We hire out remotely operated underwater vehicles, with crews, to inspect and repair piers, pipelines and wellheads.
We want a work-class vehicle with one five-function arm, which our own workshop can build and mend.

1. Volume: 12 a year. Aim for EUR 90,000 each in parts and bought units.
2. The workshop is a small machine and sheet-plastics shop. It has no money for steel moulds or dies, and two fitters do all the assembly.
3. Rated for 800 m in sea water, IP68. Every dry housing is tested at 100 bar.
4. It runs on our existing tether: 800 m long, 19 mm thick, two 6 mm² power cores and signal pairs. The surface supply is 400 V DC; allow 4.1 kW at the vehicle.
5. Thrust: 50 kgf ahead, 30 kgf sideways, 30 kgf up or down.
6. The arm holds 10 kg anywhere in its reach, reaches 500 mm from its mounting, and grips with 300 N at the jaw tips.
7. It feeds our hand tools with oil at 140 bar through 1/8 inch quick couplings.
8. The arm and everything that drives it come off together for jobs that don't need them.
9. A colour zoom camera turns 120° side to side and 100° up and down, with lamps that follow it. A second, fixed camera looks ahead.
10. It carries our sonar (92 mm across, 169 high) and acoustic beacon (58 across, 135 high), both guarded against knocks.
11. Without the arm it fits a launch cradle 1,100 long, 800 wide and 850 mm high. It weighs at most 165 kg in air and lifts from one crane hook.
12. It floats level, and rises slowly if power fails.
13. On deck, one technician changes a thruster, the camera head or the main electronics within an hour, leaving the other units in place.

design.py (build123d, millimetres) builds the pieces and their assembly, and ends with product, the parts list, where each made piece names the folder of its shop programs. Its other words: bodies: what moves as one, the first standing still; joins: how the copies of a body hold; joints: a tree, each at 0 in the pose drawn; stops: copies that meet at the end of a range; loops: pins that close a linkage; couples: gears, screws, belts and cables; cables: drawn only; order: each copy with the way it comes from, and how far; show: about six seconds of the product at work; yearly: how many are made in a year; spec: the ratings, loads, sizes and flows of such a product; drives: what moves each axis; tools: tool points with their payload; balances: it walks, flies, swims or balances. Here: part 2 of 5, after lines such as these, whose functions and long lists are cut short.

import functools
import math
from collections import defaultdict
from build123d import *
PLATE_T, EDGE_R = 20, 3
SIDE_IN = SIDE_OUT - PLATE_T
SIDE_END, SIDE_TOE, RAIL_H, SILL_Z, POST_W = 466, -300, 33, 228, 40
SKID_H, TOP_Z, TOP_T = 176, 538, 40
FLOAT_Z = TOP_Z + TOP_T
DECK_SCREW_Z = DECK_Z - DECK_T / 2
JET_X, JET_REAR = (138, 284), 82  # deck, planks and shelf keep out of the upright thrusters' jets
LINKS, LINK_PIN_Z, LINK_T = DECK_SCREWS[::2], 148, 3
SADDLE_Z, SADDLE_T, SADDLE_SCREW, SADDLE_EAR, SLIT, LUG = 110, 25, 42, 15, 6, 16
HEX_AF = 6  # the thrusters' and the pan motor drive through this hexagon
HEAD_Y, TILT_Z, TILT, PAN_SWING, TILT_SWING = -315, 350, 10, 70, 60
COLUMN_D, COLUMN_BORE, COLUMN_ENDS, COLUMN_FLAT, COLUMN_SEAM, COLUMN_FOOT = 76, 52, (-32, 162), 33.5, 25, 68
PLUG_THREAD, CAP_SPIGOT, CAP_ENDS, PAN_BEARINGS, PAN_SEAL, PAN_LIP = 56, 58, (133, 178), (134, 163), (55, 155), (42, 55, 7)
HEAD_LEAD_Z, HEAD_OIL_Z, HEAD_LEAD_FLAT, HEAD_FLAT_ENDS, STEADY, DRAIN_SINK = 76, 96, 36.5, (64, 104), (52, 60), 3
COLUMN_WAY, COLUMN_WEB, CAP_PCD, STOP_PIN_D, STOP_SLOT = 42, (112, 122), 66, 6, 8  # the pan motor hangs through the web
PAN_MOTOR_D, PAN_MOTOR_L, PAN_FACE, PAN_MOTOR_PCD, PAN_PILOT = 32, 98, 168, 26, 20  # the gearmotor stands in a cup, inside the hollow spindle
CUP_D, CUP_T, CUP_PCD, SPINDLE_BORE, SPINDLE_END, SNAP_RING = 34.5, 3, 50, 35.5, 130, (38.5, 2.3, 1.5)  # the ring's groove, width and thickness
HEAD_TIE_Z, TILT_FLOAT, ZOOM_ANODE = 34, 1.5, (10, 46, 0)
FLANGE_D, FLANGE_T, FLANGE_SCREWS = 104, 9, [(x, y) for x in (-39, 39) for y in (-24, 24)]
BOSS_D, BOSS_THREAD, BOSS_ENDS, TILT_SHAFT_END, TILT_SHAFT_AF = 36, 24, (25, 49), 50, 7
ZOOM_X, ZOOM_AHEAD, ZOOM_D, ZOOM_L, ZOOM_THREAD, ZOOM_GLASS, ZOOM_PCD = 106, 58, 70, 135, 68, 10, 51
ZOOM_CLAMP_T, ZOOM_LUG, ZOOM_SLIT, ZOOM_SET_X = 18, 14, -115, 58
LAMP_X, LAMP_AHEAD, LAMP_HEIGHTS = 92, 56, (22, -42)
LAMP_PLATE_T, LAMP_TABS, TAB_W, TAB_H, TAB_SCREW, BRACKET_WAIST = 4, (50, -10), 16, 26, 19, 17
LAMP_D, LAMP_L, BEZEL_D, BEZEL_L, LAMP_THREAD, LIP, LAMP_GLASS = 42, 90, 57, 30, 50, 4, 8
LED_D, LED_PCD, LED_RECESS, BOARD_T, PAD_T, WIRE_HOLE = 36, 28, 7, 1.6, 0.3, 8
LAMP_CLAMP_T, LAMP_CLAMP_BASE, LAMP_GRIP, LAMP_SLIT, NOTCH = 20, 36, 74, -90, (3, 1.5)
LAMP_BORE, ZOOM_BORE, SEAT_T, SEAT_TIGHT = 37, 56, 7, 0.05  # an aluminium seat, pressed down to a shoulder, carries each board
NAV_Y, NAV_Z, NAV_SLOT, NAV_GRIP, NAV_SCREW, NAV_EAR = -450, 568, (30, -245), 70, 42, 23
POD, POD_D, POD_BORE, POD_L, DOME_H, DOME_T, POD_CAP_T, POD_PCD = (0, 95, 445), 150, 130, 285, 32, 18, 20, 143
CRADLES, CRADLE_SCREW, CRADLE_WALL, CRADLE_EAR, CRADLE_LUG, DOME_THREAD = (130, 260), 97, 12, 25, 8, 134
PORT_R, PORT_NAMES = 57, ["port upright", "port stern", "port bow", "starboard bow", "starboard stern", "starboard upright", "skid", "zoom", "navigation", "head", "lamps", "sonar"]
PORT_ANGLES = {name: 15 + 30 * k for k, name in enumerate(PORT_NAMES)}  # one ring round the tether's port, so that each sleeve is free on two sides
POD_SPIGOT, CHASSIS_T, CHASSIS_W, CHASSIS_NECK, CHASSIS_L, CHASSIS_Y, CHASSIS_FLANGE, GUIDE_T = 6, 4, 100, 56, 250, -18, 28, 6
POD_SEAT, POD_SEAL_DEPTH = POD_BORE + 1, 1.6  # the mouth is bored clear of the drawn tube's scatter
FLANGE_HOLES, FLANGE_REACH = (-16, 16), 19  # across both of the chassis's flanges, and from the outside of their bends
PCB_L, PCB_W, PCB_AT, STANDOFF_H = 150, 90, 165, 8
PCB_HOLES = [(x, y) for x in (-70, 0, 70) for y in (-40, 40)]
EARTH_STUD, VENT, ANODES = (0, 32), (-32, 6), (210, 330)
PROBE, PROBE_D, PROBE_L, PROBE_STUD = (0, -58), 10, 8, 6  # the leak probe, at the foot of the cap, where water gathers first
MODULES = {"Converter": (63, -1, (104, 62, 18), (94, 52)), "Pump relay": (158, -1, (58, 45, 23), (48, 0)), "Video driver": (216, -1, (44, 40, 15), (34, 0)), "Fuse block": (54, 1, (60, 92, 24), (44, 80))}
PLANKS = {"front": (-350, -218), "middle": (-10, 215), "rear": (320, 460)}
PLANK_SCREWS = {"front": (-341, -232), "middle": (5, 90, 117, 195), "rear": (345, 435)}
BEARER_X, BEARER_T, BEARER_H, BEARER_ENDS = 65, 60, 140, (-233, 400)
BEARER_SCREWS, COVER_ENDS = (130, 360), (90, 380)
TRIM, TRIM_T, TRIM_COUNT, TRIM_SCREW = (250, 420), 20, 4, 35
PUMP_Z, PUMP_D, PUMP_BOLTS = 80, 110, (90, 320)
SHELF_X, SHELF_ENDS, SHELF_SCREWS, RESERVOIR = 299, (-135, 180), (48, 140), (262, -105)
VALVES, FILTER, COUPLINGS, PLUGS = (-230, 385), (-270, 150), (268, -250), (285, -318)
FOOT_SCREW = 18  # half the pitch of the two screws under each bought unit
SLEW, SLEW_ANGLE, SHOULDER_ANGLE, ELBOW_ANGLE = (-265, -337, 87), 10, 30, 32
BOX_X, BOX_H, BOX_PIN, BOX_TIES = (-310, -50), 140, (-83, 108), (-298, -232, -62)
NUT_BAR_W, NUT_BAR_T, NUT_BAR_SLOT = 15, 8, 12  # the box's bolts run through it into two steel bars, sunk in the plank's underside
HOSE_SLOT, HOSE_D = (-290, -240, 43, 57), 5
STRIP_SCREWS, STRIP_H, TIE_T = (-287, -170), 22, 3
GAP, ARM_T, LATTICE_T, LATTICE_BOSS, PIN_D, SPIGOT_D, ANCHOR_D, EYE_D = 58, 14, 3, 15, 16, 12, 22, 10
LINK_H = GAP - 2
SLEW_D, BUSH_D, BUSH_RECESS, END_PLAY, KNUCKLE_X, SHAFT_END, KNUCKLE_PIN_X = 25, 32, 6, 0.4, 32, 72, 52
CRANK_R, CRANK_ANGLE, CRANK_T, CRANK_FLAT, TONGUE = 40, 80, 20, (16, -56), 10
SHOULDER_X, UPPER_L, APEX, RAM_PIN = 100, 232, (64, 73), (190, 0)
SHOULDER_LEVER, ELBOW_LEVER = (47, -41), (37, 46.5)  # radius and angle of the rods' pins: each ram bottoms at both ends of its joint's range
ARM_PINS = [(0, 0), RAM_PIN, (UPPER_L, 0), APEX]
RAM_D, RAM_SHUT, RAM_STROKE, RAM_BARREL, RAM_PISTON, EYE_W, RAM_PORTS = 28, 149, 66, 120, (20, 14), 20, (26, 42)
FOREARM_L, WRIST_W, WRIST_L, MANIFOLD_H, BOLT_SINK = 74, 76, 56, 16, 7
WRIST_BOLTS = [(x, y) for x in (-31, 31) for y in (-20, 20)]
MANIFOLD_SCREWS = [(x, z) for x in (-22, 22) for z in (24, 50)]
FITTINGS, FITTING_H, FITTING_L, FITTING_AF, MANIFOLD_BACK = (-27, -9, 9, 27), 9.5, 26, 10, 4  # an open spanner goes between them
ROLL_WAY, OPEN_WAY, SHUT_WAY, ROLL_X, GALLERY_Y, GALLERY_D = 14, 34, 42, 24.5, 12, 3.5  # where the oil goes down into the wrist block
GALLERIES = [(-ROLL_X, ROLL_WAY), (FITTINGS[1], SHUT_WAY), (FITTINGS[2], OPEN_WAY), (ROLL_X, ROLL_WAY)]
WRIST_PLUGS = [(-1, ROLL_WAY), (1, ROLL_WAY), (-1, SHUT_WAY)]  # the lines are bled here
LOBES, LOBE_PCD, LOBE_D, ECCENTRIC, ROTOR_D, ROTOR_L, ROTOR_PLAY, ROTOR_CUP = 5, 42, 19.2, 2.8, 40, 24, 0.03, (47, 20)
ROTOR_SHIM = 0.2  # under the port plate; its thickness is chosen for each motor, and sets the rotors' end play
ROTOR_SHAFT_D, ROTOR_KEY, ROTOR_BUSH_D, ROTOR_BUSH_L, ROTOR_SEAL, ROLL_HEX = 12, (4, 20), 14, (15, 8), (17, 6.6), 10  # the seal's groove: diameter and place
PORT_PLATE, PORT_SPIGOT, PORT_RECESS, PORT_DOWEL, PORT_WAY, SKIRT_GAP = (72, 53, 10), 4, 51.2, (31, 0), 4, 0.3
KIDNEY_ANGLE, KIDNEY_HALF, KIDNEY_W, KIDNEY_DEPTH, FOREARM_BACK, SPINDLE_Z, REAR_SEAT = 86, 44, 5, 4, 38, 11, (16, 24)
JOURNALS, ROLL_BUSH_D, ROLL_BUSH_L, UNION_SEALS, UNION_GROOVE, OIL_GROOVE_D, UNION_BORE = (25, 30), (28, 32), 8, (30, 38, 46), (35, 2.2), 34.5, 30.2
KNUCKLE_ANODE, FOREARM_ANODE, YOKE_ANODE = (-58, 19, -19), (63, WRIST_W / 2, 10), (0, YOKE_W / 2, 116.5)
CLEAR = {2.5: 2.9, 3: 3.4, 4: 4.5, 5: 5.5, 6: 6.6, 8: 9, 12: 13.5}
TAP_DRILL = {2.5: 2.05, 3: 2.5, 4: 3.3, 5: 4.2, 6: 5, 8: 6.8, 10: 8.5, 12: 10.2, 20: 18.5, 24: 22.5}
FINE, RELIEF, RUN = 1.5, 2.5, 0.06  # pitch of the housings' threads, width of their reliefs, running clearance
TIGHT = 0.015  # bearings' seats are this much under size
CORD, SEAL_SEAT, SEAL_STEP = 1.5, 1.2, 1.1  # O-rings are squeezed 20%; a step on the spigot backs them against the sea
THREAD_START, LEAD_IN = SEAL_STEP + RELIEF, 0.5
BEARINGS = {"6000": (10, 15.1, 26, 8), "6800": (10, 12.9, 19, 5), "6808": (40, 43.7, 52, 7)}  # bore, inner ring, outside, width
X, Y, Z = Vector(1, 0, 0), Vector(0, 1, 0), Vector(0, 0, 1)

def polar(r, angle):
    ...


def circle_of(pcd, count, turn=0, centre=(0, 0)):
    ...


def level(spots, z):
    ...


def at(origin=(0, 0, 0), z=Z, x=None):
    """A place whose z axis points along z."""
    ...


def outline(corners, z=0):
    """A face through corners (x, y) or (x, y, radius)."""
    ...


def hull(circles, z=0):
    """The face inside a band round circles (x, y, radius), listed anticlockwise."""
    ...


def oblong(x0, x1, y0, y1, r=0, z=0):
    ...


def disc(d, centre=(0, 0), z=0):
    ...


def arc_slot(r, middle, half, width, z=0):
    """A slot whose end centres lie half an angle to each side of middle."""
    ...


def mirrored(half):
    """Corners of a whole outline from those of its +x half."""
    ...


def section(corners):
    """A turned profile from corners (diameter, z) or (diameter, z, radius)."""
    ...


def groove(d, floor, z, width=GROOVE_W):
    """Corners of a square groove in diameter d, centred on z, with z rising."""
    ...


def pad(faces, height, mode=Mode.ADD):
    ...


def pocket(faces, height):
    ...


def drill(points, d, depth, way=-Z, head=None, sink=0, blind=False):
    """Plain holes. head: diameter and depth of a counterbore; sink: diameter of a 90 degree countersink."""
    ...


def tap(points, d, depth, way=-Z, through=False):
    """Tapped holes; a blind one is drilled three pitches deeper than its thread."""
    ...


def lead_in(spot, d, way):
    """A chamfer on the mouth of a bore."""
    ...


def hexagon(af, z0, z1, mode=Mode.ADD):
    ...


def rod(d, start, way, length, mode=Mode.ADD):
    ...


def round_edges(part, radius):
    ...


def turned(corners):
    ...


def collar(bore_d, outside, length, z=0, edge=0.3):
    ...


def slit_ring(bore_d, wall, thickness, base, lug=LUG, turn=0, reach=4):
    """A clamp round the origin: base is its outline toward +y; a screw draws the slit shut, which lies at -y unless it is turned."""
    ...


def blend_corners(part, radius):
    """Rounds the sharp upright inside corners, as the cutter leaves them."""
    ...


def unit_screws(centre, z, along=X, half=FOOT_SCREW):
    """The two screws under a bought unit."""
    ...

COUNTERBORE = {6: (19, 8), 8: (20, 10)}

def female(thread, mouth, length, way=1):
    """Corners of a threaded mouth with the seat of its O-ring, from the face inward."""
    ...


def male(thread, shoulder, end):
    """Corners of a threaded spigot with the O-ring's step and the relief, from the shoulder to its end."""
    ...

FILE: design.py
# ================================================================ Lamps and cameras
def bezel(outside, length, thread, glass):
    with BuildPart() as part:
        revolve(section([(thread - 6, 0), (outside - 2, 0), (outside, -1), (outside, 1 - length), (outside - 2, -length), (thread, -length), (thread, -LIP - glass + 0.2), (thread - 1.6, -LIP - glass + 0.2),
                         (thread - 1.6, -LIP), (thread - 8, -LIP), (thread - 8, -1)]), Axis.Z)
        pocket(oblong(-NOTCH[0] / 2, NOTCH[0] / 2, -outside, outside, z=-NOTCH[1]), NOTCH[1])  # two notches for the key
    return part.part


def make_lamp_bezel():
    return bezel(BEZEL_D, BEZEL_L, LAMP_THREAD, LAMP_GLASS)


def make_zoom_bezel():
    return bezel(ZOOM_D + 6, BEZEL_L, ZOOM_THREAD, ZOOM_GLASS)


def seal_face(thread, face):
    """Corners of the face under a window, with the step that holds its O-ring."""
    return [(thread - 9, face), (thread - 9, face - SEAL_SEAT), (thread - 2, face - SEAL_SEAT), (thread, face - SEAL_SEAT - 1)]


def make_lamp_body():
    face = -LIP - LAMP_GLASS
    ledge = face - LED_RECESS - SEAT_T
    return turned([(LAMP_BORE, ledge), (LAMP_BORE, face), *seal_face(LAMP_THREAD, face), (LAMP_THREAD, 3 - BEZEL_L), (LAMP_D, -1 - BEZEL_L), (LAMP_D, 2 - LAMP_L), (LAMP_D - 4, -LAMP_L),
                   (12, -LAMP_L), (12, 12 - LAMP_L), (LAMP_BORE - 3, 12 - LAMP_L), (LAMP_BORE - 3, ledge)])


def make_zoom_body():
    face, shoulder = -LIP - ZOOM_GLASS, -BEZEL_L - 2
    ledge = face - LED_RECESS - SEAT_T
    return turned([(ZOOM_BORE, ledge), (ZOOM_BORE, face), *seal_face(ZOOM_THREAD, face), (ZOOM_THREAD, shoulder + RELIEF), (ZOOM_THREAD - 2.4, shoulder + RELIEF), (ZOOM_THREAD - 2.4, shoulder), (ZOOM_D, shoulder),
                   (ZOOM_D, 3 - ZOOM_L), (ZOOM_D - 6, -ZOOM_L), (12, -ZOOM_L), (12, 12 - ZOOM_L), (ZOOM_BORE - 2, 12 - ZOOM_L, 6), (ZOOM_BORE - 2, ledge)])


def board_seat(outside, inside, pcd):
    with BuildPart() as part:
        add(collar(inside, outside + SEAT_TIGHT, SEAT_T, -SEAT_T))
        tap(level(circle_of(pcd, 2), 0), 2.5, SEAT_T, through=True)
    return part.part


def make_lamp_seat():  # solid behind the whole board, but for the two wires
    return board_seat(LAMP_BORE, WIRE_HOLE, LED_PCD)


def make_camera_seat():
    return board_seat(LAMP_BORE, 20, LED_PCD)


def make_zoom_seat():
    return board_seat(ZOOM_BORE, 46, ZOOM_PCD)


def make_led_board():
    with BuildPart() as part:
        pad(disc(LED_D), BOARD_T)
        drill([(x, y, BOARD_T) for x, y in circle_of(LED_PCD, 2)], 2.7, BOARD_T)
    return part.part


def camera_module(flange_d, pcd, body_d, length, lens_d):
    with BuildPart() as part:
        revolve(section([(0, -length), (body_d, -length), (body_d, 0), (flange_d, 0), (flange_d, BOARD_T), (lens_d + 4, BOARD_T), (lens_d + 4, 6), (lens_d, 6), (lens_d - 2, 4), (0, 5)]), Axis.Z)
        drill([(x, y, BOARD_T) for x, y in circle_of(pcd, 2)], 2.7, BOARD_T)
    return part.part


def make_navigation_camera():
    return camera_module(LED_D, LED_PCD, 19, 30, 16)


def make_zoom_camera():
    return camera_module(55.6, ZOOM_PCD, 45, 90, 38)


def make_lamp_clamp():
    with BuildPart() as part:
        slit_ring(LAMP_D, 6, LAMP_CLAMP_T, mirrored([(14, 10), (14, LAMP_CLAMP_BASE)]), turn=LAMP_SLIT)
        blend_corners(part, 4)
        tap([(0, LAMP_CLAMP_BASE, LAMP_CLAMP_T / 2)], 6, LAMP_CLAMP_BASE, -Y, through=True)
    return part.part


def make_nose_clamp():
    ear = FLOAT_Z - NAV_Z
    with BuildPart() as part:
        pad(outline(mirrored([(NAV_SLOT[0] - 2, -27, 14), (NAV_SLOT[0] - 2, ear, 0), (NAV_SCREW + 9, ear), (NAV_SCREW + 9, ear + NAV_EAR, 3)])), LAMP_CLAMP_T)
        blend_corners(part, 2.5)
        pocket(disc(LAMP_D + 0.1), LAMP_CLAMP_T)
        drill([(s * NAV_SCREW, ear + NAV_EAR, LAMP_CLAMP_T / 2) for s in (-1, 1)], CLEAR[6], NAV_EAR, -Y)
        tap([(0, ear + NAV_EAR, LAMP_CLAMP_T / 2)], 6, NAV_EAR, -Y, through=True)
    return part.part


# ================================================================ Pan and tilt head
def make_column():
    """Bored from both ends: from below for the tilt motor's steady ring, from above for the motor's cup and the cap."""
    (low, high), (under, web), (flat_low, flat_high), ledge = COLUMN_ENDS, COLUMN_WEB, HEAD_FLAT_ENDS, STEADY[1] + 0.3
    with BuildPart() as part:
        revolve(section([(COLUMN_FOOT, low), (COLUMN_D, low + 10), *groove(COLUMN_D, COLUMN_D - 1, COLUMN_SEAM, 1.5),
                         (COLUMN_D, high - 0.5), (COLUMN_D - 1, high), (CAP_SPIGOT + 1.2, high), (CAP_SPIGOT, high - 2), (CAP_SPIGOT, web), (COLUMN_WAY, web), (COLUMN_WAY, under),
                         (COLUMN_BORE - 2, under), (COLUMN_BORE - 2, ledge), (COLUMN_BORE, ledge),
                         (COLUMN_BORE, low + 16), (PLUG_THREAD - 1.6, low + 15), *reversed(female(PLUG_THREAD, low, 12.4))]), Axis.Z)
        for s in (-1, 1):
            pocket(oblong(s * COLUMN_FLAT, s * COLUMN_D, -COLUMN_D, COLUMN_D, z=-20), 40)
            tap([(s * COLUMN_FLAT, 0, 0)], BOSS_THREAD, COLUMN_FLAT, X * -s, through=True)
            drill([(s * COLUMN_FLAT, 0, 0)], BOSS_THREAD + 5, SEAL_SEAT, X * -s)
        pocket(oblong(-COLUMN_D, COLUMN_D, HEAD_LEAD_FLAT, COLUMN_D, z=flat_low), flat_high - flat_low)  # the lead and the oil hose seal on this flat
        tap([(0, HEAD_LEAD_FLAT, HEAD_LEAD_Z)], 10, 13, -Y, through=True)
        tap([(0, HEAD_LEAD_FLAT, HEAD_OIL_Z)], 5, 13, -Y, through=True)
        tap([(0, COLUMN_D / 2, HEAD_TIE_Z)], 5, 7.5, -Y)
        tap(level(circle_of(CAP_PCD, 4, 45), high), 4, 11)
        tap(level(circle_of(CUP_PCD, 4, 45), web), 3, 6)
    return part.part


def make_column_plug():
    """The head is filled upside down and bled at the middle screw, which also drains it."""
    low = COLUMN_ENDS[0]
    face, top = low - 6, low + 11
    with BuildPart() as part:
        revolve(section([(0, face + DRAIN_SINK), (12, face + DRAIN_SINK), (12, face), (COLUMN_FOOT - 5, face), (COLUMN_FOOT, low), *male(PLUG_THREAD, low, top), (0, top)]), Axis.Z)
        tap([(0, 0, top)], 5, top - face - DRAIN_SINK, through=True)
        drill(level(circle_of(40, 2), face), 5, 4, Z, blind=True)  # for a pin spanner
    return part.part


def make_pan_cap():  # pushed into the column without turning
    """The upper bearing's outer ring is pressed in; the lower one's slides in, up to the shoulder that the head hangs by."""
    (low, high), (first, second), (_, _, outside, width), (_, lip, deep), fit = CAP_ENDS, PAN_BEARINGS, BEARINGS["6808"], PAN_LIP, CAP_SPIGOT - RUN
    seat, slip = outside - TIGHT, outside + TIGHT
    with BuildPart() as part:
        revolve(section([(fit - 1, low), (fit, low + 0.5), *groove(fit, *PAN_SEAL), (fit, COLUMN_ENDS[1]), (COLUMN_D - 1, COLUMN_ENDS[1]), (COLUMN_D, COLUMN_ENDS[1] + 0.5), (COLUMN_D, high - 0.5), (COLUMN_D - 1, high),
                         (lip + 0.6, high), (lip, high - 0.5), (lip, high - deep), (outside + 1, high - deep), (seat, high - deep - 0.5), (seat, second), (outside - 3, second), (outside - 3, first + width),
                         (slip, first + width), (slip, low + 0.5), (outside + 1, low)]), Axis.Z)
        drill(level(circle_of(CAP_PCD, 4, 45), high), CLEAR[4], high - COLUMN_ENDS[1], head=(8, 4.5))
        drill([(0, -CAP_PCD / 2, high)], STOP_PIN_D, 9, blind=True)
    return part.part


def make_motor_cup():
    """The pan gearmotor hangs by its face from the cup's floor; the flange is screwed onto the column's web."""
    foot_z, top, inside, rim = COLUMN_WEB[1], PAN_FACE + CUP_T, PAN_MOTOR_D + 0.3, CAP_SPIGOT - RUN
    with BuildPart() as part:
        revolve(section([(inside + 1, foot_z), (rim - 1, foot_z), (rim, foot_z + 0.5), (rim, foot_z + CUP_T), (CUP_D, foot_z + CUP_T), (CUP_D, top - 0.5), (CUP_D - 1, top), (PAN_PILOT, top), (PAN_PILOT, PAN_FACE),
                         (inside, PAN_FACE), (inside, foot_z + 0.5)]), Axis.Z)
        drill(level(circle_of(PAN_MOTOR_PCD, 4), top), CLEAR[3], CUP_T, sink=6.8)
        drill(level(circle_of(CUP_PCD, 4, 45), foot_z + CUP_T), CLEAR[3], CUP_T)
        drill(level(circle_of(COLUMN_WAY, 2), foot_z + CUP_T), 4, CUP_T)  # oil ways to the bearings
    return part.part


def stop_angle():
    """Half the angle between the end centres of the slot that stops the pan."""
    return PAN_SWING - math.degrees((STOP_SLOT - STOP_PIN_D) / CAP_PCD)


PAN_SOCKET = (PAN_FACE + CUP_T + 1, 8)  # where the spindle's hexagon socket begins, and its depth


def make_pan_spindle():  # the cap's screws go in through the stop slot and the two holes behind it
    (seat, _, _, width), (floor, _, thick), (roof, deep), track = BEARINGS["6808"], SNAP_RING, PAN_SOCKET, PAN_LIP[0]
    top, end, shoulder = TOP_Z - TILT_Z, SPINDLE_END, PAN_BEARINGS[1] + width
    under = top - FLANGE_T
    with BuildPart() as part:
        revolve(section([(0, roof), (SPINDLE_BORE, roof), (SPINDLE_BORE, end + 0.5), (SPINDLE_BORE + 1, end), (seat - 1, end), (seat, end + 0.5), *groove(seat, floor, PAN_BEARINGS[0] - thick / 2 - 0.05, thick + 0.1),
                         (seat, shoulder), (track - 0.8, shoulder), (track, shoulder + 1), (track, under), (FLANGE_D - 1, under), (FLANGE_D, under + 0.5), (FLANGE_D, top), (0, top)]), Axis.Z)
        drill([(0, 0, roof)], HEX_AF, deep + 2, Z, blind=True)
        hexagon(HEX_AF + RUN / 2, roof, roof + deep, Mode.SUBTRACT)
        pocket(arc_slot(CAP_PCD / 2, -90, stop_angle(), STOP_SLOT, under), FLANGE_T)
        drill(level(circle_of(CAP_PCD, 4, 45)[:2], top), STOP_SLOT, FLANGE_T)
        drill(level(FLANGE_SCREWS, top), CLEAR[6], FLANGE_T)
    return part.part


def make_tilt_boss():
    """The bearing's outer ring slides in a seat that is deeper than the ring: a spacer fills it on one side of the head, a wave spring on the other."""
    (inner, outer), (_, _, outside, width) = BOSS_ENDS, BEARINGS["6800"]
    seat, floor = outside + TIGHT, inner + width + TILT_FLOAT
    with BuildPart() as part:
        revolve(section([(19.6, outer), (BOSS_D - 2, outer), (BOSS_D, outer - 1), *reversed(groove(BOSS_D, BOSS_D - 1, outer - 8, 1.5)), (BOSS_D, COLUMN_FLAT), *male(BOSS_THREAD, COLUMN_FLAT, inner), (19.6, inner),
                         (seat, inner + 0.3), (seat, floor), (14, floor), (14, outer - 7), (19, outer - 7), (19, outer - 0.3)]), Axis.Z)
        drill(level(circle_of(27, 2), outer), 3, 3, blind=True)  # for a pin spanner
    return part.part


def make_tilt_spring():
    """Three waves, drawn 0.2 higher than its room."""
    thick = 0.25
    rise = TILT_FLOAT + 0.2 - thick
    edge = lambda r: Edge.make_spline([Vector(*polar(r, a), rise / 2 * (1 + math.cos(math.radians(3 * a))) - 0.1) for a in range(35, 391, 5)])
    with BuildPart() as part:
        add(Solid.extrude(Face.make_surface_from_curves(edge(7.7), edge(9.4)), Z * thick))
    return part.part


def make_tilt_shaft():
    """z points to the lamps. One flat takes the gearmotor, one the camera's set screw, and two the lamp plate."""
    inner, tail, end, slip = BOSS_ENDS[0], -TILT_SHAFT_END - 15, TILT_SHAFT_END + LAMP_PLATE_T - 0.3, 10 - RUN
    seat = inner + BEARINGS["6800"][3]  # beyond it the bearings slide freely over the seals' tracks
    with BuildPart() as part:
        revolve(section([(0, tail), (9, tail), (slip, tail + 0.5), (slip, -seat - 0.5), (10, -seat), (10, -inner), (12 - RUN, -inner), (12 - RUN, inner), (10, inner), (10, seat), (slip, seat + 0.5), (slip, end), (0, end)]), Axis.Z)
        pocket([oblong(-8, 8, 5, 8, z=-inner)], 2 * inner)
        pocket([oblong(-8, 8, 4, 8, z=-ZOOM_SET_X - 4)], 8)
        pocket([oblong(-8, 8, TILT_SHAFT_AF / 2, 8, z=TILT_SHAFT_END), oblong(-8, 8, -8, -TILT_SHAFT_AF / 2, z=TILT_SHAFT_END)], LAMP_PLATE_T)
        tap([(0, 0, end)], 4, 11)
    return part.part


def make_zoom_clamp():
    base = ZOOM_X - TILT_SHAFT_END
    with BuildPart() as part:
        slit_ring(ZOOM_D, 5, ZOOM_CLAMP_T, mirrored([(15, 20), (15, base)]), ZOOM_LUG, ZOOM_SLIT)
        blend_corners(part, 4)
        drill([(0, base, ZOOM_CLAMP_T / 2)], 10, 16, -Y, blind=True)
        tap([(-15, ZOOM_X - ZOOM_SET_X, ZOOM_CLAMP_T / 2)], 6, 12, X, through=True)
        tap([ZOOM_ANODE], 4, 7, Z)
    return part.part


TAB_X = LAMP_GRIP - LAMP_AHEAD + LAMP_CLAMP_T / 2 + LAMP_PLATE_T  # the back of the lamp plate's tabs
BRACKET_TOP, BRACKET_ROOT = LAMP_TABS[0] + TAB_W / 2, LAMP_X - TILT_SHAFT_END


def lamp_plate_face():
    t, flat = LAMP_PLATE_T, TILT_SHAFT_AF / 2 + 0.05
    body = outline([(-16, LAMP_HEIGHTS[1] - 16, 6), (TAB_X - 3 * t, LAMP_HEIGHTS[1] - 16, 6), (TAB_X - 3 * t, BRACKET_TOP), (-16, BRACKET_TOP, 6)])
    return Face(body.outer_wire(), [oblong(-5.1, 5.1, -flat, flat, 0.5).outer_wire()])


def make_lamp_plate():
    """x points aft, y up; two tabs are bent outward behind the lamps' bracket."""
    t = LAMP_PLATE_T
    tab = outline([(TAB_X - 4 * t, 0), (TAB_X, 0, 2 * t), (TAB_X, TAB_H), (TAB_X - t, TAB_H), (TAB_X - t, t, t), (TAB_X - 4 * t, t)])
    with BuildPart() as part:
        pad(lamp_plate_face(), t)
        extrude([tab.moved(Plane.XZ.offset(-y).location) for y in LAMP_TABS], TAB_W / 2, both=True)
        tap([(TAB_X, y, TAB_SCREW) for y in LAMP_TABS], 4, t, -X, through=True)
    return part.part


def make_lamp_bracket():
    """x points outboard from the lamps' axes, y up. One screw across the slit between the bores clamps both lamps."""
    (high, low), t = LAMP_HEIGHTS, LAMP_CLAMP_T
    root, waist = 2 * LAMP_PLATE_T - BRACKET_ROOT, (BRACKET_WAIST, (high + low) / 2, t / 2)
    with BuildPart() as part:
        pad([*(disc(LAMP_D + 12, (0, y)) for y in LAMP_HEIGHTS), outline([(root, low - 16, 6), (BRACKET_WAIST, low - 16), (BRACKET_WAIST, BRACKET_TOP, 3), (root, BRACKET_TOP, 3)])], t)
        blend_corners(part, 4)
        pocket([*(disc(LAMP_D, (0, y)) for y in LAMP_HEIGHTS), oblong(3, 3 + SLIT, low, high)], t)
        drill([waist], CLEAR[5], BRACKET_WAIST - 6, -X)
        tap([(3, *waist[1:])], 5, 17, -X)
        drill([(TAB_SCREW - BRACKET_ROOT, y, t) for y in LAMP_TABS], CLEAR[4], t)
    return part.part


def make_pan_motor():  # potentiometer, four gear stages and motor, in that order
    with BuildPart() as part:
        revolve(section([(8.2, 10), (8.2, -2), (PAN_PILOT - RUN, -2), (PAN_PILOT - RUN, 0), (PAN_MOTOR_D, 0), *groove(PAN_MOTOR_D, 30, 56, 2), (PAN_MOTOR_D, PAN_MOTOR_L), (0, PAN_MOTOR_L), (0, 10)]), Axis.Z)
        tap(level(circle_of(PAN_MOTOR_PCD, 4), 0), 3, 6, Z)
    return part.part

def make_pan_motor_output():
    with BuildPart() as part:
        rod(8.1, (0, 0, 9.9), -Z, 9.9 + CUP_T)
        hexagon(HEX_AF, PAN_FACE - sum(PAN_SOCKET) + 0.5, -CUP_T)
    return part.part


def make_tilt_motor():  # the steady ring takes its torque into the column
    with BuildPart() as part:
        pad(oblong(-15, 15, -18, 18, 3, z=-17), 42)
        rod(28, (0, 0, 25), Z, 42)
        rod(COLUMN_BORE - RUN, (0, 0, STEADY[0]), Z, STEADY[1] - STEADY[0])
        drill(level(circle_of(40, 4, 45), STEADY[1]), 8, STEADY[1] - STEADY[0])  # oil ways to the gear and the tilt shaft's seals
        rod(20.1, (-15, 0, 0), X, 30, Mode.SUBTRACT)
    return part.part


def make_tilt_motor_output():
    with BuildPart() as part:
        pad(disc(20, z=-16), 32)
        pocket(disc(12, z=-16), 32)
        pad(oblong(-5, 5, 5.03, 7, z=-16), 32)
    return part.part


# ================================================================ Electronics housing
def make_pod_tube():
    with BuildPart() as part:
        revolve(section([(POD_D - 1, 0), (POD_D, -0.5), (POD_D, 0.5 - POD_L), (POD_D - 1, -POD_L), *female(DOME_THREAD, -POD_L, 14.4), (DOME_THREAD - 1.6, 17 - POD_L), (POD_BORE, 17 - POD_L),
                         (POD_BORE, -POD_SPIGOT - 2), (POD_SEAT, -POD_SPIGOT - 1), (POD_SEAT, -POD_SEAL_DEPTH), (POD_SEAT + 5.4, -POD_SEAL_DEPTH), (POD_SEAT + 5.4, 0)]), Axis.Z)
        tap([(x, y, 0) for x, y in circle_of(POD_PCD, 6)], 4, 12)
    return part.part


def make_pod_dome():
    floor = DOME_T - DOME_H
    with BuildPart() as part:
        revolve(section([(0, -DOME_H), (POD_D, -DOME_H, 26), (POD_D, -0.5), (POD_D - 1, 0), *male(DOME_THREAD, 0, 13), (POD_BORE - 10, 13), (POD_BORE - 10, floor, 8), (0, floor)]), Axis.Z)
        drill(level(circle_of(80, 2), -DOME_H), 6, 4, Z, blind=True)  # for a pin spanner
    return part.part


PORTS = {name: polar(PORT_R, angle) for name, angle in PORT_ANGLES.items()}
CHASSIS_SCREWS = [(x, CHASSIS_Y + CHASSIS_T - FLANGE_REACH) for x in FLANGE_HOLES]


def make_pod_cap():
    through = POD_CAP_T + POD_SPIGOT
    with BuildPart() as part:
        revolve(section([(0, -POD_SPIGOT), (POD_SEAT - 2, -POD_SPIGOT), (POD_SEAT - 0.1, 1 - POD_SPIGOT), (POD_SEAT - 0.1, 0), (POD_D, 0), (POD_D, POD_CAP_T - 0.5), (POD_D - 1, POD_CAP_T), (0, POD_CAP_T)]), Axis.Z)
        drill(level(circle_of(POD_PCD, 6), POD_CAP_T), CLEAR[4], POD_CAP_T)
        drill(level(PORTS.values(), POD_CAP_T), TAP_DRILL[12], through)
        tap(level(PORTS.values(), POD_CAP_T), 12, 13)
        tap([(0, 0, POD_CAP_T)], 20, through, through=True)
        tap([(*VENT, POD_CAP_T)], 8, through, through=True)
        tap(level(CHASSIS_SCREWS, -POD_SPIGOT), 5, 11, Z)
        tap([(*EARTH_STUD, -POD_SPIGOT)], 4, 10, Z)
        tap([(*PROBE, -POD_SPIGOT)], 4, PROBE_STUD + 2, Z)
        for angle in ANODES:
            tap([(*polar(POD_D / 2, angle), POD_CAP_T / 2)], 6, 11, -Vector(*polar(1, angle)))
    return part.part


def make_cradle():
    top, reach = TOP_Z - POD[2], CRADLE_SCREW + 11
    with BuildPart() as part:
        slit_ring(POD_D, CRADLE_WALL, PLATE_T, mirrored([(reach, top - CRADLE_EAR, 1), (reach, top)]), reach=CRADLE_LUG)
        blend_corners(part, 4.5)
        drill([(s * CRADLE_SCREW, top, PLATE_T / 2) for s in (-1, 1)], CLEAR[6], CRADLE_EAR, -Y)
    return part.part


def module_screws(name, middle=0):
    along, across = MODULES[name][3]
    return sorted({(middle + s * along / 2, t * across / 2) for s in (-1, 1) for t in (-1, 1)})


def make_chassis():
    """x runs from the cap into the tube. The front flange takes the converter's heat to the cap; the rear one carries the guide."""
    t, end, low = CHASSIS_T, CHASSIS_L, CHASSIS_T - CHASSIS_FLANGE
    with BuildPart() as part:
        side = outline([(0, t, 2 * t), (0, low), (t, low), (t, 0, t), (end, 0, 2 * t), (end, CHASSIS_FLANGE), (end - t, CHASSIS_FLANGE), (end - t, t, t)]).moved(Plane.XZ.location)
        extrude(side, CHASSIS_NECK / 2, both=True)
        pad(oblong(11, end - 10, -CHASSIS_W / 2, CHASSIS_W / 2, 5), t)
        drill([(0, y, t - FLANGE_REACH) for y in FLANGE_HOLES], CLEAR[5], t, X)
        tap([(end, y, FLANGE_REACH) for y in FLANGE_HOLES], 5, t, -X, through=True)
        drill([(PCB_AT + x, y, t) for x, y in PCB_HOLES], 4.2, t)
        drill([(x, y, t) for name, (middle, *_) in MODULES.items() for x, y in module_screws(name, middle)], CLEAR[3], t)
    return part.part


def make_chassis_guide():
    """Slides loosely in the tube's bore, which stays as drawn, and carries the chassis's far end."""
    with BuildPart() as part:
        pad(disc(POD_BORE - 1.2), GUIDE_T)
        drill([(x, CHASSIS_Y + FLANGE_REACH, GUIDE_T) for x in FLANGE_HOLES], CLEAR[5], GUIDE_T)
        pocket([disc(36, p) for p in circle_of(72, 2, 90)], GUIDE_T)
    return part.part


def make_control_board():
    with BuildPart() as part:
        pad(oblong(-PCB_L / 2, PCB_L / 2, -PCB_W / 2, PCB_W / 2), BOARD_T)
        drill([(x, y, BOARD_T) for x, y in PCB_HOLES], 3.2, BOARD_T)
    return part.part


def module(name):
    length, width, height = MODULES[name][2]
    with BuildPart() as part:
        pad(oblong(-length / 2, length / 2, -width / 2, width / 2, 3), height)
        tap(level(module_screws(name), 0), 3, 8, Z)
    return part.part


# ================================================================ Skid
def make_skid_side():
    low, high = 42, 132
    with BuildPart() as part:
        pad(outline([(-372, 0, 8), (SIDE_END, 0, 8), (SIDE_END, SKID_H, 14), (-314, SKID_H, 20)]), PLATE_T)
        pocket([outline([(-302, low, 12), (-152, low, 12), (-132, high, 12), (-272, high, 12)]), outline([(-92, low, 12), (182, low, 22), (128, high, 16), (-70, high, 12)]),
                outline([(232, low, 22), (SIDE_END - POST_W, low, 12), (SIDE_END - POST_W, high, 12), (178, high, 10)])], PLATE_T)
        round_edges(part, EDGE_R)
        drill([(y, PLATE_T / 2, PLATE_T) for row in PLANK_SCREWS.values() for y in row], CLEAR[6], PLATE_T)
        drill([(y, LINK_PIN_Z, PLATE_T) for y in LINKS], CLEAR[8], PLATE_T)
    return part.part


BOX_PLATES = (SLEW[1], SLEW[1] + PLATE_T + GAP)  # y of each plate's front face
BEARER_MID = BEARER_X + BEARER_T / 2
THROUGH_BEARERS = [(s * BEARER_MID, y) for s in (-1, 1) for y in BEARER_SCREWS]
THROUGH_WEIGHTS = [(TRIM[0] + s * TRIM_SCREW, TRIM[1]) for s in (-1, 1)]
# Screws that come up through the planks into what stands on them
UNDER_SKID = [(SHELF_X, y) for y in SHELF_SCREWS] + [(p.X, p.Y) for unit in (VALVES, FILTER, COUPLINGS, PLUGS) for p in unit_screws(unit, 0)]
NUT_BARS = [y + PLATE_T / 2 for y in BOX_PLATES]
BOX_BOLTS = [(x, y) for x in BOX_TIES for y in NUT_BARS]


def nut_bar_face(width, y=0):
    return hull([(x, y, width / 2) for x in (BOX_TIES[0], BOX_TIES[-1])])


def make_nut_bar():
    with BuildPart() as part:
        pad(nut_bar_face(NUT_BAR_W), NUT_BAR_T)
        tap([(x, 0, NUT_BAR_T) for x in BOX_TIES], 8, NUT_BAR_T, through=True)
    return part.part


def plank(name, face):
    within = lambda spots, z: [(x, y, z) for x, y in spots if PLANKS[name][0] < y < PLANKS[name][1]]
    with BuildPart() as part:
        pad(face, PLATE_T)
        for s in (-1, 1):
            tap([(s * SIDE_IN, y, PLATE_T / 2) for y in PLANK_SCREWS[name]], 6, 22, X * -s)
        drill(within(UNDER_SKID, 0), CLEAR[6], PLATE_T, Z, sink=13.5)
        if name == "front":
            pocket([nut_bar_face(NUT_BAR_W + 1, y) for y in NUT_BARS], NUT_BAR_SLOT)
            drill(level(BOX_BOLTS, 0), CLEAR[8], PLATE_T, Z)
        for spots, d in ((THROUGH_BEARERS, 6), (THROUGH_WEIGHTS, 8)):
            if within(spots, PLATE_T):
                tap(within(spots, PLATE_T), d, PLATE_T, through=True)
    return part.part


def make_front_plank():
    front, rear = PLANKS["front"]
    return plank("front", outline([(-SIDE_IN, front), (-40, front, 20), (-10, front + 20, 20), (65, front + 20, 20), (160, -430, 15), (SIDE_IN, -430, 4), (SIDE_IN, rear), (-SIDE_IN, rear)]))


def make_middle_plank():
    (front, rear), (inner, outer) = PLANKS["middle"], JET_X
    return plank("middle", outline(mirrored([(inner, front, 8), (inner, JET_REAR, 45), (outer, JET_REAR, 45), (outer, front, 4), (SIDE_IN, front), (SIDE_IN, rear)])))


def make_rear_plank():
    return plank("rear", oblong(-SIDE_IN, SIDE_IN, *PLANKS["rear"]))


def make_link_plate():
    drop = DECK_SCREW_Z - LINK_PIN_Z
    with BuildPart() as part:
        pad(outline(mirrored([(24, -drop - 17, 22), (24, -14, 40), (9, 14, 9)])), LINK_T)
        drill([(0, 0, LINK_T), (0, -drop, LINK_T)], CLEAR[8], LINK_T)
    return part.part


def make_bearer():
    """A block of buoyancy foam, clamped between planks and cover. x points aft, y up."""
    front, rear = BEARER_ENDS
    with BuildPart() as part:
        pad(outline([(front, PLATE_T), (rear, PLATE_T), (rear, BEARER_H, 10), (front + 145, BEARER_H, 20), (front, 62, 6)]), BEARER_T)
        drill([(y, PUMP_Z, BEARER_T) for y in PUMP_BOLTS], CLEAR[8], BEARER_T)
        drill([(y, BEARER_H, BEARER_T / 2) for y in BEARER_SCREWS], 10.5, BEARER_H - PLATE_T, -Y)
    return part.part


def make_skid_cover():
    with BuildPart() as part:
        pad(oblong(-295, 295, *COVER_ENDS, 25), PLATE_T)
        drill(level(THROUGH_BEARERS, PLATE_T), CLEAR[6], PLATE_T, head=COUNTERBORE[6])
    return part.part


def make_trim_weight():
    with BuildPart() as part:
        pad(oblong(-60, 60, -35, 35, 8), TRIM_T)
        drill([(s * TRIM_SCREW, 0, TRIM_T) for s in (-1, 1)], CLEAR[8], TRIM_T)
    return part.part


def make_shelf():
    (front, rear), inner, outer, step = SHELF_ENDS, RESERVOIR[0] - 30, SIDE_IN - 1, RESERVOIR[1] + 40
    with BuildPart() as part:
        pad(outline([(inner, front, 10), (outer, front, 10), (outer, rear, 10), (JET_X[1], rear, 10), (JET_X[1], step, 30), (inner, step, 10)]), PLATE_T)
        tap([(SHELF_X, y, PLATE_T) for y in SHELF_SCREWS], 6, PLATE_T, through=True)
        drill(unit_screws(RESERVOIR, 0), CLEAR[6], PLATE_T, Z, sink=13.5)
    return part.part


COUPLING_Z, COUPLING_X, COUPLING_SCREW = 44, (-19, 19), (-34, 10)


def make_coupling_block():
    """x points to port, y up, z forward."""
    with BuildPart() as part:
        pad(oblong(-44, 44, 0, COUPLING_Z + 13, 4, z=-PLATE_T / 2), PLATE_T)
        tap([(x, COUPLING_Z, PLATE_T / 2) for x in COUPLING_X], 12, PLATE_T, through=True)
        tap([(*COUPLING_SCREW, PLATE_T / 2)], 6, PLATE_T, through=True)  # a tool's lanyard is made fast here
        tap([(s * FOOT_SCREW, 0, 0) for s in (-1, 1)], 6, 18, Y)
    return part.part


def foot(height, along=X):
    pad(oblong(-26, 26, -10, 10, 3) if along is X else oblong(-10, 10, -26, 26, 3), height)


def foot_holes(along=X, half=FOOT_SCREW):
    tap(unit_screws((0, 0), 0, along, half), 6, 16, Z)


def can(d, start, way, length, edge=3):
    add(Solid.revolve(section([(0, 0), (d, 0, edge), (d, length, edge), (0, length)]), 360, Axis.Z).moved(at(start, way)))


def make_pump():
    front, rear = PUMP_BOLTS
    with BuildPart() as part:
        can(PUMP_D, (0, front - 75, 0), Y, rear - front + 125, 10)
        can(70, (0, front - 135, 0), Y, 70)
        for y in PUMP_BOLTS:
            rod(PUMP_D + 8, (0, y - 14, 0), Y, 28)
            rod(24, (-BEARER_X, y, 0), X, 2 * BEARER_X)
            for s in (-1, 1):
                tap([(s * BEARER_X, y, 0)], 8, 18, X * -s)
    return part.part


def make_reservoir():
    with BuildPart() as part:
        foot(20)
        can(110, (-98, 0, 62), X, 148, 12)
        rod(116, (4, 0, 62), X, 18)
        rod(116, (38, 0, 62), X, 6)
        foot_holes()
    return part.part


VALVE_PORTS = [(-50 + 20 * k, z) for z in (26, 56) for k in range(6)]


def make_valve_pack():
    with BuildPart() as part:
        pad(oblong(-70, 70, -55, 55, 6), 78)
        for x, _ in VALVE_PORTS[:6]:
            can(18, (x, 0, 76), Z, 26)
        for x, z in VALVE_PORTS:  # the flow controls' adjusters
            rod(9, (x, 55, z), Y, 12)
        for x, z in VALVE_PORTS[:5] + VALVE_PORTS[6:11]:  # the sixth station, for the tool, has its ports in the side
            rod(12, (x, -55, z), -Y, 14)
        foot_holes()
    return part.part


def make_filter():
    with BuildPart() as part:
        foot(24)
        can(52, (0, -20, 46), Y, 75, 6)
        for k in range(3):
            rod(44 - 6 * k, (0, -20, 46), -Y, 12 + 10 * k)
        foot_holes()
    return part.part


def make_parking_plugs():
    with BuildPart() as part:
        pad(oblong(-26, 26, -14, 14, 2), 8)
        for x in (-FOOT_SCREW, 0, FOOT_SCREW):
            can(16, (x, -44, 13), Y, 52, 2)
            rod(10, (x, -44, 13), -Y, 6)
        tap(unit_screws((0, 0), 0), 6, 12, Z)
    return part.part


def make_coupling():
    with BuildPart() as part:
        revolve(section([(0, -30), (9, -30), (9, -PLATE_T), (12, -PLATE_T), (12, 0), (15, 0), (15, 34), (19, 34), (19, 46), (12, 48), (12, 62), (10, 64), (0, 64)]), Axis.Z)
        hexagon(22, 0, 14)
    return part.part


def make_coupling_handle():
    with BuildPart() as part:
        rod(8, (0, 11, 7), Y, 5)
        pad(oblong(-14, 14, 15, 24, 3, z=3), 8)
    return part.part


# ================================================================ Arm
def box_plate(front):
    """x points to port, y up, z forward; z = 0 is the front face."""
    with BuildPart() as part:
        pad(oblong(*BOX_X, PLATE_T, BOX_H, 2, z=-PLATE_T), PLATE_T)
        drill([(SLEW[0], SLEW[2], 0)], BUSH_D, PLATE_T, head=(54, BUSH_RECESS) if front else None)
        pocket(oblong(*HOSE_SLOT, 6.9, z=-PLATE_T), PLATE_T)
        drill([(*BOX_PIN, 0)], ANCHOR_D, PLATE_T)
        for edge, way in ((BOX_H, -Y), (PLATE_T, Y)):  # the bolts' holes are drilled from both edges
            drill([(x, edge, -PLATE_T / 2) for x in BOX_TIES], CLEAR[8], (BOX_H - PLATE_T) / 2 + 1, way)
        if front:
            tap([(x, PLATE_T + STRIP_H / 2, 0) for x in STRIP_SCREWS], 5, PLATE_T, through=True)
    return part.part


def make_box_front():
    return box_plate(True)


def make_box_back():
    return box_plate(False)


def make_anchor_bush():  # spreads the slew ram's push in the plate
    return collar(SPIGOT_D, ANCHOR_D + 0.08, PLATE_T, edge=LEAD_IN)


def make_box_tie():
    reach = (GAP + PLATE_T) / 2
    with BuildPart() as part:
        pad(hull([(0, -reach, 10), (0, reach, 10)]), TIE_T)
        drill([(0, s * reach, TIE_T) for s in (-1, 1)], CLEAR[8], TIE_T)
    return part.part


def make_wear_strip():
    with BuildPart() as part:
        pad(oblong(BOX_X[0], STRIP_SCREWS[1] + 18, PLATE_T + 0.5, PLATE_T + STRIP_H, 2), TIE_T)
        drill([(x, PLATE_T + STRIP_H / 2, TIE_T) for x in STRIP_SCREWS], CLEAR[5], TIE_T)
    return part.part


def slew_bush(flange, length):
    """The flange is captive between the plate and what turns; the bore allows for closing in the press and swelling in water."""
    d, inside = BUSH_D + 0.08, SLEW_D + 0.2
    return turned([(inside + 1, flange), (36, flange), (38, flange - 1), (38, 0), (d, 0), (d, 1 - length), (d - 1, -length), (inside, -length), (inside, flange - 0.5)])


def make_front_bush():
    return slew_bush(KNUCKLE_X + BUSH_RECESS - END_PLAY, PLATE_T - BUSH_RECESS)


def make_rear_bush():
    return slew_bush(4, PLATE_T)


CRANK_X, SHAFT_HEAD = -PLATE_T - GAP / 2, -2 * PLATE_T - GAP - 4 - END_PLAY


def make_slew_shaft():
    d = SLEW_D - RUN
    with BuildPart() as part:
        revolve(section([(0, SHAFT_HEAD - 5), (32, SHAFT_HEAD - 5), (34, SHAFT_HEAD - 4), (34, SHAFT_HEAD), (d, SHAFT_HEAD), (d, SHAFT_END - 1), (d - 2, SHAFT_END), (0, SHAFT_END)]), Axis.Z)
        drill([(0, SLEW_D, KNUCKLE_PIN_X)], 8, 2 * SLEW_D, -Y)
        way = Vector(*polar(1, CRANK_ANGLE + SLEW_ANGLE + 90))
        drill([way * SLEW_D + Z * CRANK_X], 8, 2 * SLEW_D, -way)
    return part.part


def make_crank():  # the arm is hooked to clear the clevis, and the hub has a flat to clear the rod
    with BuildPart() as part:
        pad(disc(38, z=-CRANK_T / 2), CRANK_T)
        pocket(oblong(CRANK_FLAT[0], 30, -20, 20, z=-CRANK_T / 2).moved(Rot(0, 0, CRANK_FLAT[1])), CRANK_T)
        pad(outline([(0, -4), (CRANK_R - 14, -4, 6), (CRANK_R - 5, -9, 6), (CRANK_R + 9, -9, 8.5), (CRANK_R + 9, 9, 8.5), (CRANK_R - 14, 16, 20), (0, 17)], -TONGUE / 2), TONGUE)
        blend_corners(part, 3.5)
        drill([(0, 0, CRANK_T / 2)], SLEW_D, CRANK_T)
        drill([(CRANK_R, 0, TONGUE / 2)], 8, TONGUE)
        drill([(0, 20, 0)], 8, 40, -Y)
    return part.part


def pivot_bore():
    drill([(0, 0, LINK_H / 2)], PIN_D + 2, LINK_H)
    for s in (-1, 1):
        lead_in((0, 0, s * LINK_H / 2), PIN_D + 2, Z * -s)


def make_knuckle():
    """The origin is on the shoulder's pin."""
    back, lever = KNUCKLE_X - SHOULDER_X, polar(*SHOULDER_LEVER)
    with BuildPart() as part:
        pad(outline([(back, -19, 3), (19, -19, 19), (19, 19, 19), (back, 19, 3)], -LINK_H / 2), LINK_H)
        pad(hull([(0, -6, 6), (-16, -12, 6), (*lever, 8.5)], -TONGUE / 2), TONGUE)
        blend_corners(part, 5.5)
        pivot_bore()
        drill([(*lever, TONGUE / 2)], EYE_D, TONGUE)
        drill([(back, 0, 0)], SLEW_D, SHAFT_END - KNUCKLE_X + 2, X, sink=SLEW_D + 2 * LEAD_IN, blind=True)
        tap([KNUCKLE_ANODE], 4, 7, -Y)
        drill([(KNUCKLE_PIN_X - SHOULDER_X, 0, LINK_H / 2)], 8, LINK_H)
    return part.part


def make_arm_plate():
    with BuildPart() as part:
        pad(hull([(0, 0, 27), (UPPER_L, 0, 28), (*APEX, 16)]), ARM_T)
        drill([(x, y, ARM_T) for x, y in ARM_PINS], SPIGOT_D, ARM_T)
    return part.part


def make_lattice():
    """It sits on the pins' spigots, and so takes the rams' forces from pin to pin. The windows leave a boss round each pin and chords of 12 or more."""
    (ax, ay), ram_x, sill, post = APEX, RAM_PIN[0], 6, APEX[0] + 4
    with BuildPart() as part:
        pad(hull([(*p, LATTICE_BOSS) for p in ((0, 0), (UPPER_L, 0), APEX)]), LATTICE_T)
        pocket([outline([(15, sill, 4), (post - 4, sill, 5), (ax - 3.5, ay - 17, 8), (ax - 15, ay - 12.5, 6), (9, 15, 5)]),
                outline([(post + 4, sill, 5), (ram_x - 15, sill, 6), (ram_x - 20, 30, 6), (ax + 19, ay - 5, 8), (ax + 4.5, ay - 17, 10)]),
                outline([(ram_x - 10, 13, 2), (UPPER_L - 22.5, 13, 2), (ram_x - 13, 27, 2)])], LATTICE_T)
        drill(level(ARM_PINS, LATTICE_T), SPIGOT_D, LATTICE_T)
    return part.part


def make_arm_pin():
    d, spigot, half, end = PIN_D - RUN, SPIGOT_D - 0.04, GAP / 2, GAP / 2 + ARM_T + LATTICE_T - 0.2
    with BuildPart() as part:
        revolve(section([(0, -end), (spigot - 1, -end), (spigot, 0.5 - end), (spigot, -half), (d - 0.6, -half), (d, 0.3 - half), (d, half - 0.3), (d - 0.6, half), (spigot, half), (spigot, end - 0.5), (spigot - 1, end), (0, end)]), Axis.Z)
        tap([(0, 0, end)], 6, 17)
        tap([(0, 0, -end)], 6, 17, Z)
    return part.part


def make_spacer():
    return collar(PIN_D + 0.2, 22, (GAP - EYE_W) / 2 - 0.2, edge=0.5)


def make_pivot_bush():
    return turned([(PIN_D, 0.9), (24, 0.9), (24, 0), (PIN_D + 2.07, 0), (PIN_D + 2.07, -15.5), (PIN_D + 1.4, -16), (PIN_D, -16)])


def make_ram_barrel():
    with BuildPart() as part:
        pad([disc(26, z=-EYE_W / 2), oblong(0, 16, -9, 9, z=-EYE_W / 2)], EYE_W)
        can(RAM_D, (14, 0, 0), X, RAM_BARREL - 14, 2)
        for x in RAM_PORTS:
            rod(9, (x, 0, 0), Y, RAM_D / 2 + 8)
        drill([(0, 0, EYE_W / 2)], PIN_D, EYE_W)
        rod(20.1, (RAM_PISTON[0], 0, 0), X, RAM_PISTON[1] + RAM_STROKE, Mode.SUBTRACT)
        rod(10.1, (RAM_PISTON[0], 0, 0), X, RAM_BARREL, Mode.SUBTRACT)
    return part.part


def make_ram_rod():
    """The origin is on the clevis pin."""
    piston, cheek = RAM_PISTON[0] - RAM_SHUT, TONGUE / 2 + 0.2
    with BuildPart() as part:
        pad(outline([(-25, -6), (9, -9.6, 8.5), (9, 9.6, 8.5), (-25, 6)], -11), 22)
        pocket(oblong(-18, 12, -12, 12, z=-cheek), 2 * cheek)
        rod(10, (piston, 0, 0), X, -piston - 24)
        rod(20, (piston, 0, 0), X, RAM_PISTON[1])
        drill([(0, 0, 11)], 8, 11)
        tap([(0, 0, 0)], 6, 11, through=True)
    return part.part


def make_clevis_screw():
    with BuildPart() as part:
        revolve(section([(0, -11), (6, -11), (6, -TONGUE / 2 - 0.2), (7.95, -TONGUE / 2 - 0.2), (7.95, 11), (13, 11), (13, 16.5), (0, 16.5)]), Axis.Z)
        hexagon(4, 13, 16.5, Mode.SUBTRACT)
    return part.part


FOREARM_FACE = FOREARM_L - ROTOR_SHIM
ROTOR_FLOOR = -PORT_SPIGOT - ROTOR_L - ROTOR_PLAY  # from the port plate's seating face
ROTOR_SEAT = ROTOR_FLOOR - ROTOR_BUSH_L[0] - 1  # the flat floor of the rear bush's seat, which stops the shaft


def make_forearm():
    """The origin is on the elbow's pin; the hoses come up through the slot beside the heel. Its front block is the roll motor's housing."""
    w, (lx, ly), heel, back = WRIST_W / 2, polar(*ELBOW_LEVER), 11, FOREARM_BACK
    with BuildPart() as part:
        pad(outline([(FOREARM_FACE, -w), (FOREARM_FACE, w), (52, w, 3), (back, 22, 3), (back, heel, 6.5), (-heel, heel, heel), (-heel, -heel, heel), (back, -heel, 9), (back, 7 - w, 9), (0, 7 - w, 3), (0, -w, 3)], -LINK_H / 2), LINK_H)
        pad(outline([(lx - 6, heel - 2), (56, heel - 2), (56, ly), (lx + 4, ly + 9, 12), (lx - 10, ly + 8, 8), (lx - 8, ly - 6, 8)], -TONGUE / 2), TONGUE)
        blend_corners(part, 3.5)
        pocket(oblong(heel + 1, back, 7 - w, w, 6.5, z=heel), LINK_H)
        pivot_bore()
        drill([(lx, ly, TONGUE / 2)], EYE_D, TONGUE)
        # The rotors' pocket lies off the roll's axis; the shim makes up its depth and that of the O-ring's seat
        drill([(FOREARM_FACE, -ECCENTRIC, 0)], ROTOR_CUP[0], -ROTOR_FLOOR - ROTOR_SHIM, -X, head=(PORT_RECESS, SEAL_SEAT - ROTOR_SHIM))
        rod(ROTOR_BUSH_D, (FOREARM_L, 0, 0), -X, -ROTOR_SEAT, Mode.SUBTRACT)
        drill([(FOREARM_FACE, *PORT_DOWEL)], 4, 7, -X, blind=True)
        tap([FOREARM_ANODE], 4, 7, -Y)
        tap([(FOREARM_FACE, x, y) for x, y in WRIST_BOLTS], 6, 13, -X)
    return part.part


# From here on z runs along the forearm from the port plate's seating face, and y along the elbow's pin.
# The sea runs freely round the spindle's polymer bushes. Between them three seals make a rotary union for the jaws' two oil lines.
def port_plate_face(gap=0):
    w, h = PORT_PLATE[0] / 2 + gap, PORT_PLATE[1] / 2 + gap
    return oblong(-w, w, -h, h, 6.5 + gap)


ROLL_PORTS, FRONT_SEAT, CLIP_ROOM = [(s * ROLL_X, -s * GALLERY_Y) for s in (-1, 1)], WRIST_L - ROLL_BUSH_L + 0.8, 38


def make_wrist_block():
    """Its skirt pilots on the port plate and stands clear of the forearm, so the four bolts clamp the plate and both sets of O-rings."""
    w, h, floor, (rear, front) = WRIST_W / 2, LINK_H / 2, PORT_PLATE[2], ROLL_BUSH_D
    grooves = sorted([(z, UNION_GROOVE[0]) for z in UNION_SEALS] + [(z, OIL_GROOVE_D) for z in (OPEN_WAY, SHUT_WAY)])
    with BuildPart() as part:
        pad(oblong(-w, w, -h, h, 1.5, SKIRT_GAP), WRIST_L - SKIRT_GAP)
        pocket(port_plate_face(RUN), floor)
        revolve(section([(0, floor), (CLIP_ROOM, floor), (CLIP_ROOM, REAR_SEAT[0]), (rear, REAR_SEAT[0]), (rear, REAR_SEAT[1]), (UNION_BORE, REAR_SEAT[1]),
                         *(c for z, d in grooves for c in groove(UNION_BORE, d, z, UNION_GROOVE[1])), (UNION_BORE, FRONT_SEAT), (front, FRONT_SEAT), (front, WRIST_L), (0, WRIST_L)]), Axis.Z, mode=Mode.SUBTRACT)
        lead_in((0, 0, WRIST_L), front, -Z)
        lead_in((0, 0, REAR_SEAT[0]), rear, Z)
        drill(level(WRIST_BOLTS, WRIST_L), CLEAR[6], WRIST_L - floor, head=(11, BOLT_SINK))
        tap([(x, h, z) for x, z in MANIFOLD_SCREWS], 4, 10.5, -Y)
        # Oil ways: down from the manifold, back to the port plate, and out to the bleed screws
        drill([(x, h, z) for x, z in GALLERIES[1:3]], 3, h - GALLERY_Y + 1, -Y, blind=True)
        for x, y in ROLL_PORTS:
            drill([(x, h, ROLL_WAY)], GALLERY_D, h - y + 0.5, -Y, blind=True)
        drill(level(ROLL_PORTS, floor), 3, ROLL_WAY - floor + 1, Z, blind=True)
        for s, z in WRIST_PLUGS:
            tap([(s * w, GALLERY_Y, z)], 5, 10, X * -s)
        drill([(-w, GALLERY_Y, SHUT_WAY)], 3, w + FITTINGS[1], X, blind=True)
        drill([(0, -h, floor + 3)], 3, 11, Y)  # drain
    return part.part


def make_manifold():
    """Lies on z = 0, with y pointing back along the forearm."""
    w, back = WRIST_W / 2, -MANIFOLD_BACK
    with BuildPart() as part:
        pad(oblong(-w, w, -WRIST_L, back, 1.5), MANIFOLD_H)
        drill([(x, -z, MANIFOLD_H) for x, z in MANIFOLD_SCREWS], CLEAR[4], MANIFOLD_H, sink=9)
        tap([(x, back, FITTING_H) for x in FITTINGS], 8, 9, -Y)
        for x, z in GALLERIES[1:3]:
            drill([(x, back, FITTING_H)], 4, z + back + 1, -Y, blind=True)
        drill([(x, -z, 0) for x, z in GALLERIES], 3, FITTING_H + 0.5, Z, head=(7.4, SEAL_SEAT), blind=True)
    return part.part


def make_hose_fitting():
    with BuildPart() as part:
        revolve(section([(0, -8), (8, -8), (8, 0), (13, 0), (13, 1.5), (9, 1.5), (9, FITTING_L - 2), (7, FITTING_L), (0, FITTING_L)]), Axis.Z)
        hexagon(FITTING_AF, 1.5, 7)
        hexagon(FITTING_AF, 10, 19)
        drill([(0, 0, FITTING_L)], 2.5, FITTING_L + 8)
    return part.part


def kidneys(width=KIDNEY_W, z=0):
    """One port on each side of the line through the rotors' centres."""
    return [arc_slot(GALLERY_Y, s * KIDNEY_ANGLE, KIDNEY_HALF, width, z) for s in (-1, 1)]

def make_port_plate():
    """Closes the rotors' pocket and carries the shaft's front bush and seal. A cross hole, plugged at the edge, leads from each port to its kidney."""
    half, top, bush, way = PORT_PLATE[0] / 2, PORT_PLATE[2], ROTOR_BUSH_L[1] + 0.5, ROTOR_SHAFT_D + 0.2
    with BuildPart() as part:
        pad(port_plate_face(), top)
        pad(disc(ROTOR_CUP[0] - RUN, (-ECCENTRIC, 0), -PORT_SPIGOT), PORT_SPIGOT)
        drill([(0, 0, -PORT_SPIGOT)], way, top + PORT_SPIGOT, Z)
        pocket(disc(ROTOR_BUSH_D, z=-PORT_SPIGOT), bush)
        pocket(disc(ROTOR_SEAL[0], z=ROTOR_SEAL[1] - UNION_GROOVE[1] / 2), UNION_GROOVE[1])
        pocket(kidneys(z=-PORT_SPIGOT), KIDNEY_DEPTH)
        drill(level(WRIST_BOLTS, top), CLEAR[6], top)
        drill([(*PORT_DOWEL, 0)], 4, top, Z)
        drill(level(ROLL_PORTS, top), 3, top - PORT_WAY, head=(7.4, SEAL_SEAT), blind=True)
        for x, y in ROLL_PORTS:
            s = math.copysign(1, x)
            drill([(s * half, y, PORT_WAY)], 4, half - PORT_WAY, X * -s, blind=True)
            drill([(s * 4, y, -PORT_SPIGOT)], 3, PORT_SPIGOT + PORT_WAY, Z, blind=True)
    return part.part


def make_rotor_shim():
    """Lies round the O-ring, between forearm and port plate. It is made up from hard-rolled foils, in steps of 0.01, until the rotors have 0.02 to 0.03 of end play."""
    w, h = WRIST_W / 2 - 0.5, LINK_H / 2 - 0.5
    with BuildPart() as part:
        pad(oblong(-w, w, -h, h, 2), ROTOR_SHIM)
        pocket(disc(PORT_RECESS, (-ECCENTRIC, 0)), ROTOR_SHIM)
        drill(level(WRIST_BOLTS, ROTOR_SHIM), CLEAR[6], ROTOR_SHIM)
        drill([(*PORT_DOWEL, ROTOR_SHIM)], CLEAR[4], ROTOR_SHIM)
    return part.part


ROTOR_TAIL, KEY_Z, KEY_ANGLE = ROTOR_SEAT + 0.2, -PORT_SPIGOT - ROTOR_L / 2, 180 / (LOBES - 1)  # the key lies under a lobe
KEY_FLOOR = ROTOR_SHAFT_D / 2 - 2.5


def key_face(width, z=0):
    """Seen from +x, lying along z."""
    reach = (ROTOR_KEY[1] - ROTOR_KEY[0]) / 2
    return hull([(0, KEY_Z + s * reach, width / 2) for s in (-1, 1)], z).moved(Plane.YZ.location)


def make_rotor_shaft():
    d, top = ROTOR_SHAFT_D - ROTOR_PLAY, PORT_PLATE[2] + 0.5
    with BuildPart() as part:
        revolve(section([(0, ROTOR_TAIL), (d - 1, ROTOR_TAIL), (d, ROTOR_TAIL + 0.5), (d, top - 1), (ROLL_HEX / math.cos(math.pi / 6), top), (0, top)]), Axis.Z)
        hexagon(ROLL_HEX, top, SPINDLE_Z + SOCKET_L - 0.2)
        extrude(key_face(ROTOR_KEY[0], KEY_FLOOR), ROTOR_KEY[0], dir=X, mode=Mode.SUBTRACT)
    return part.part
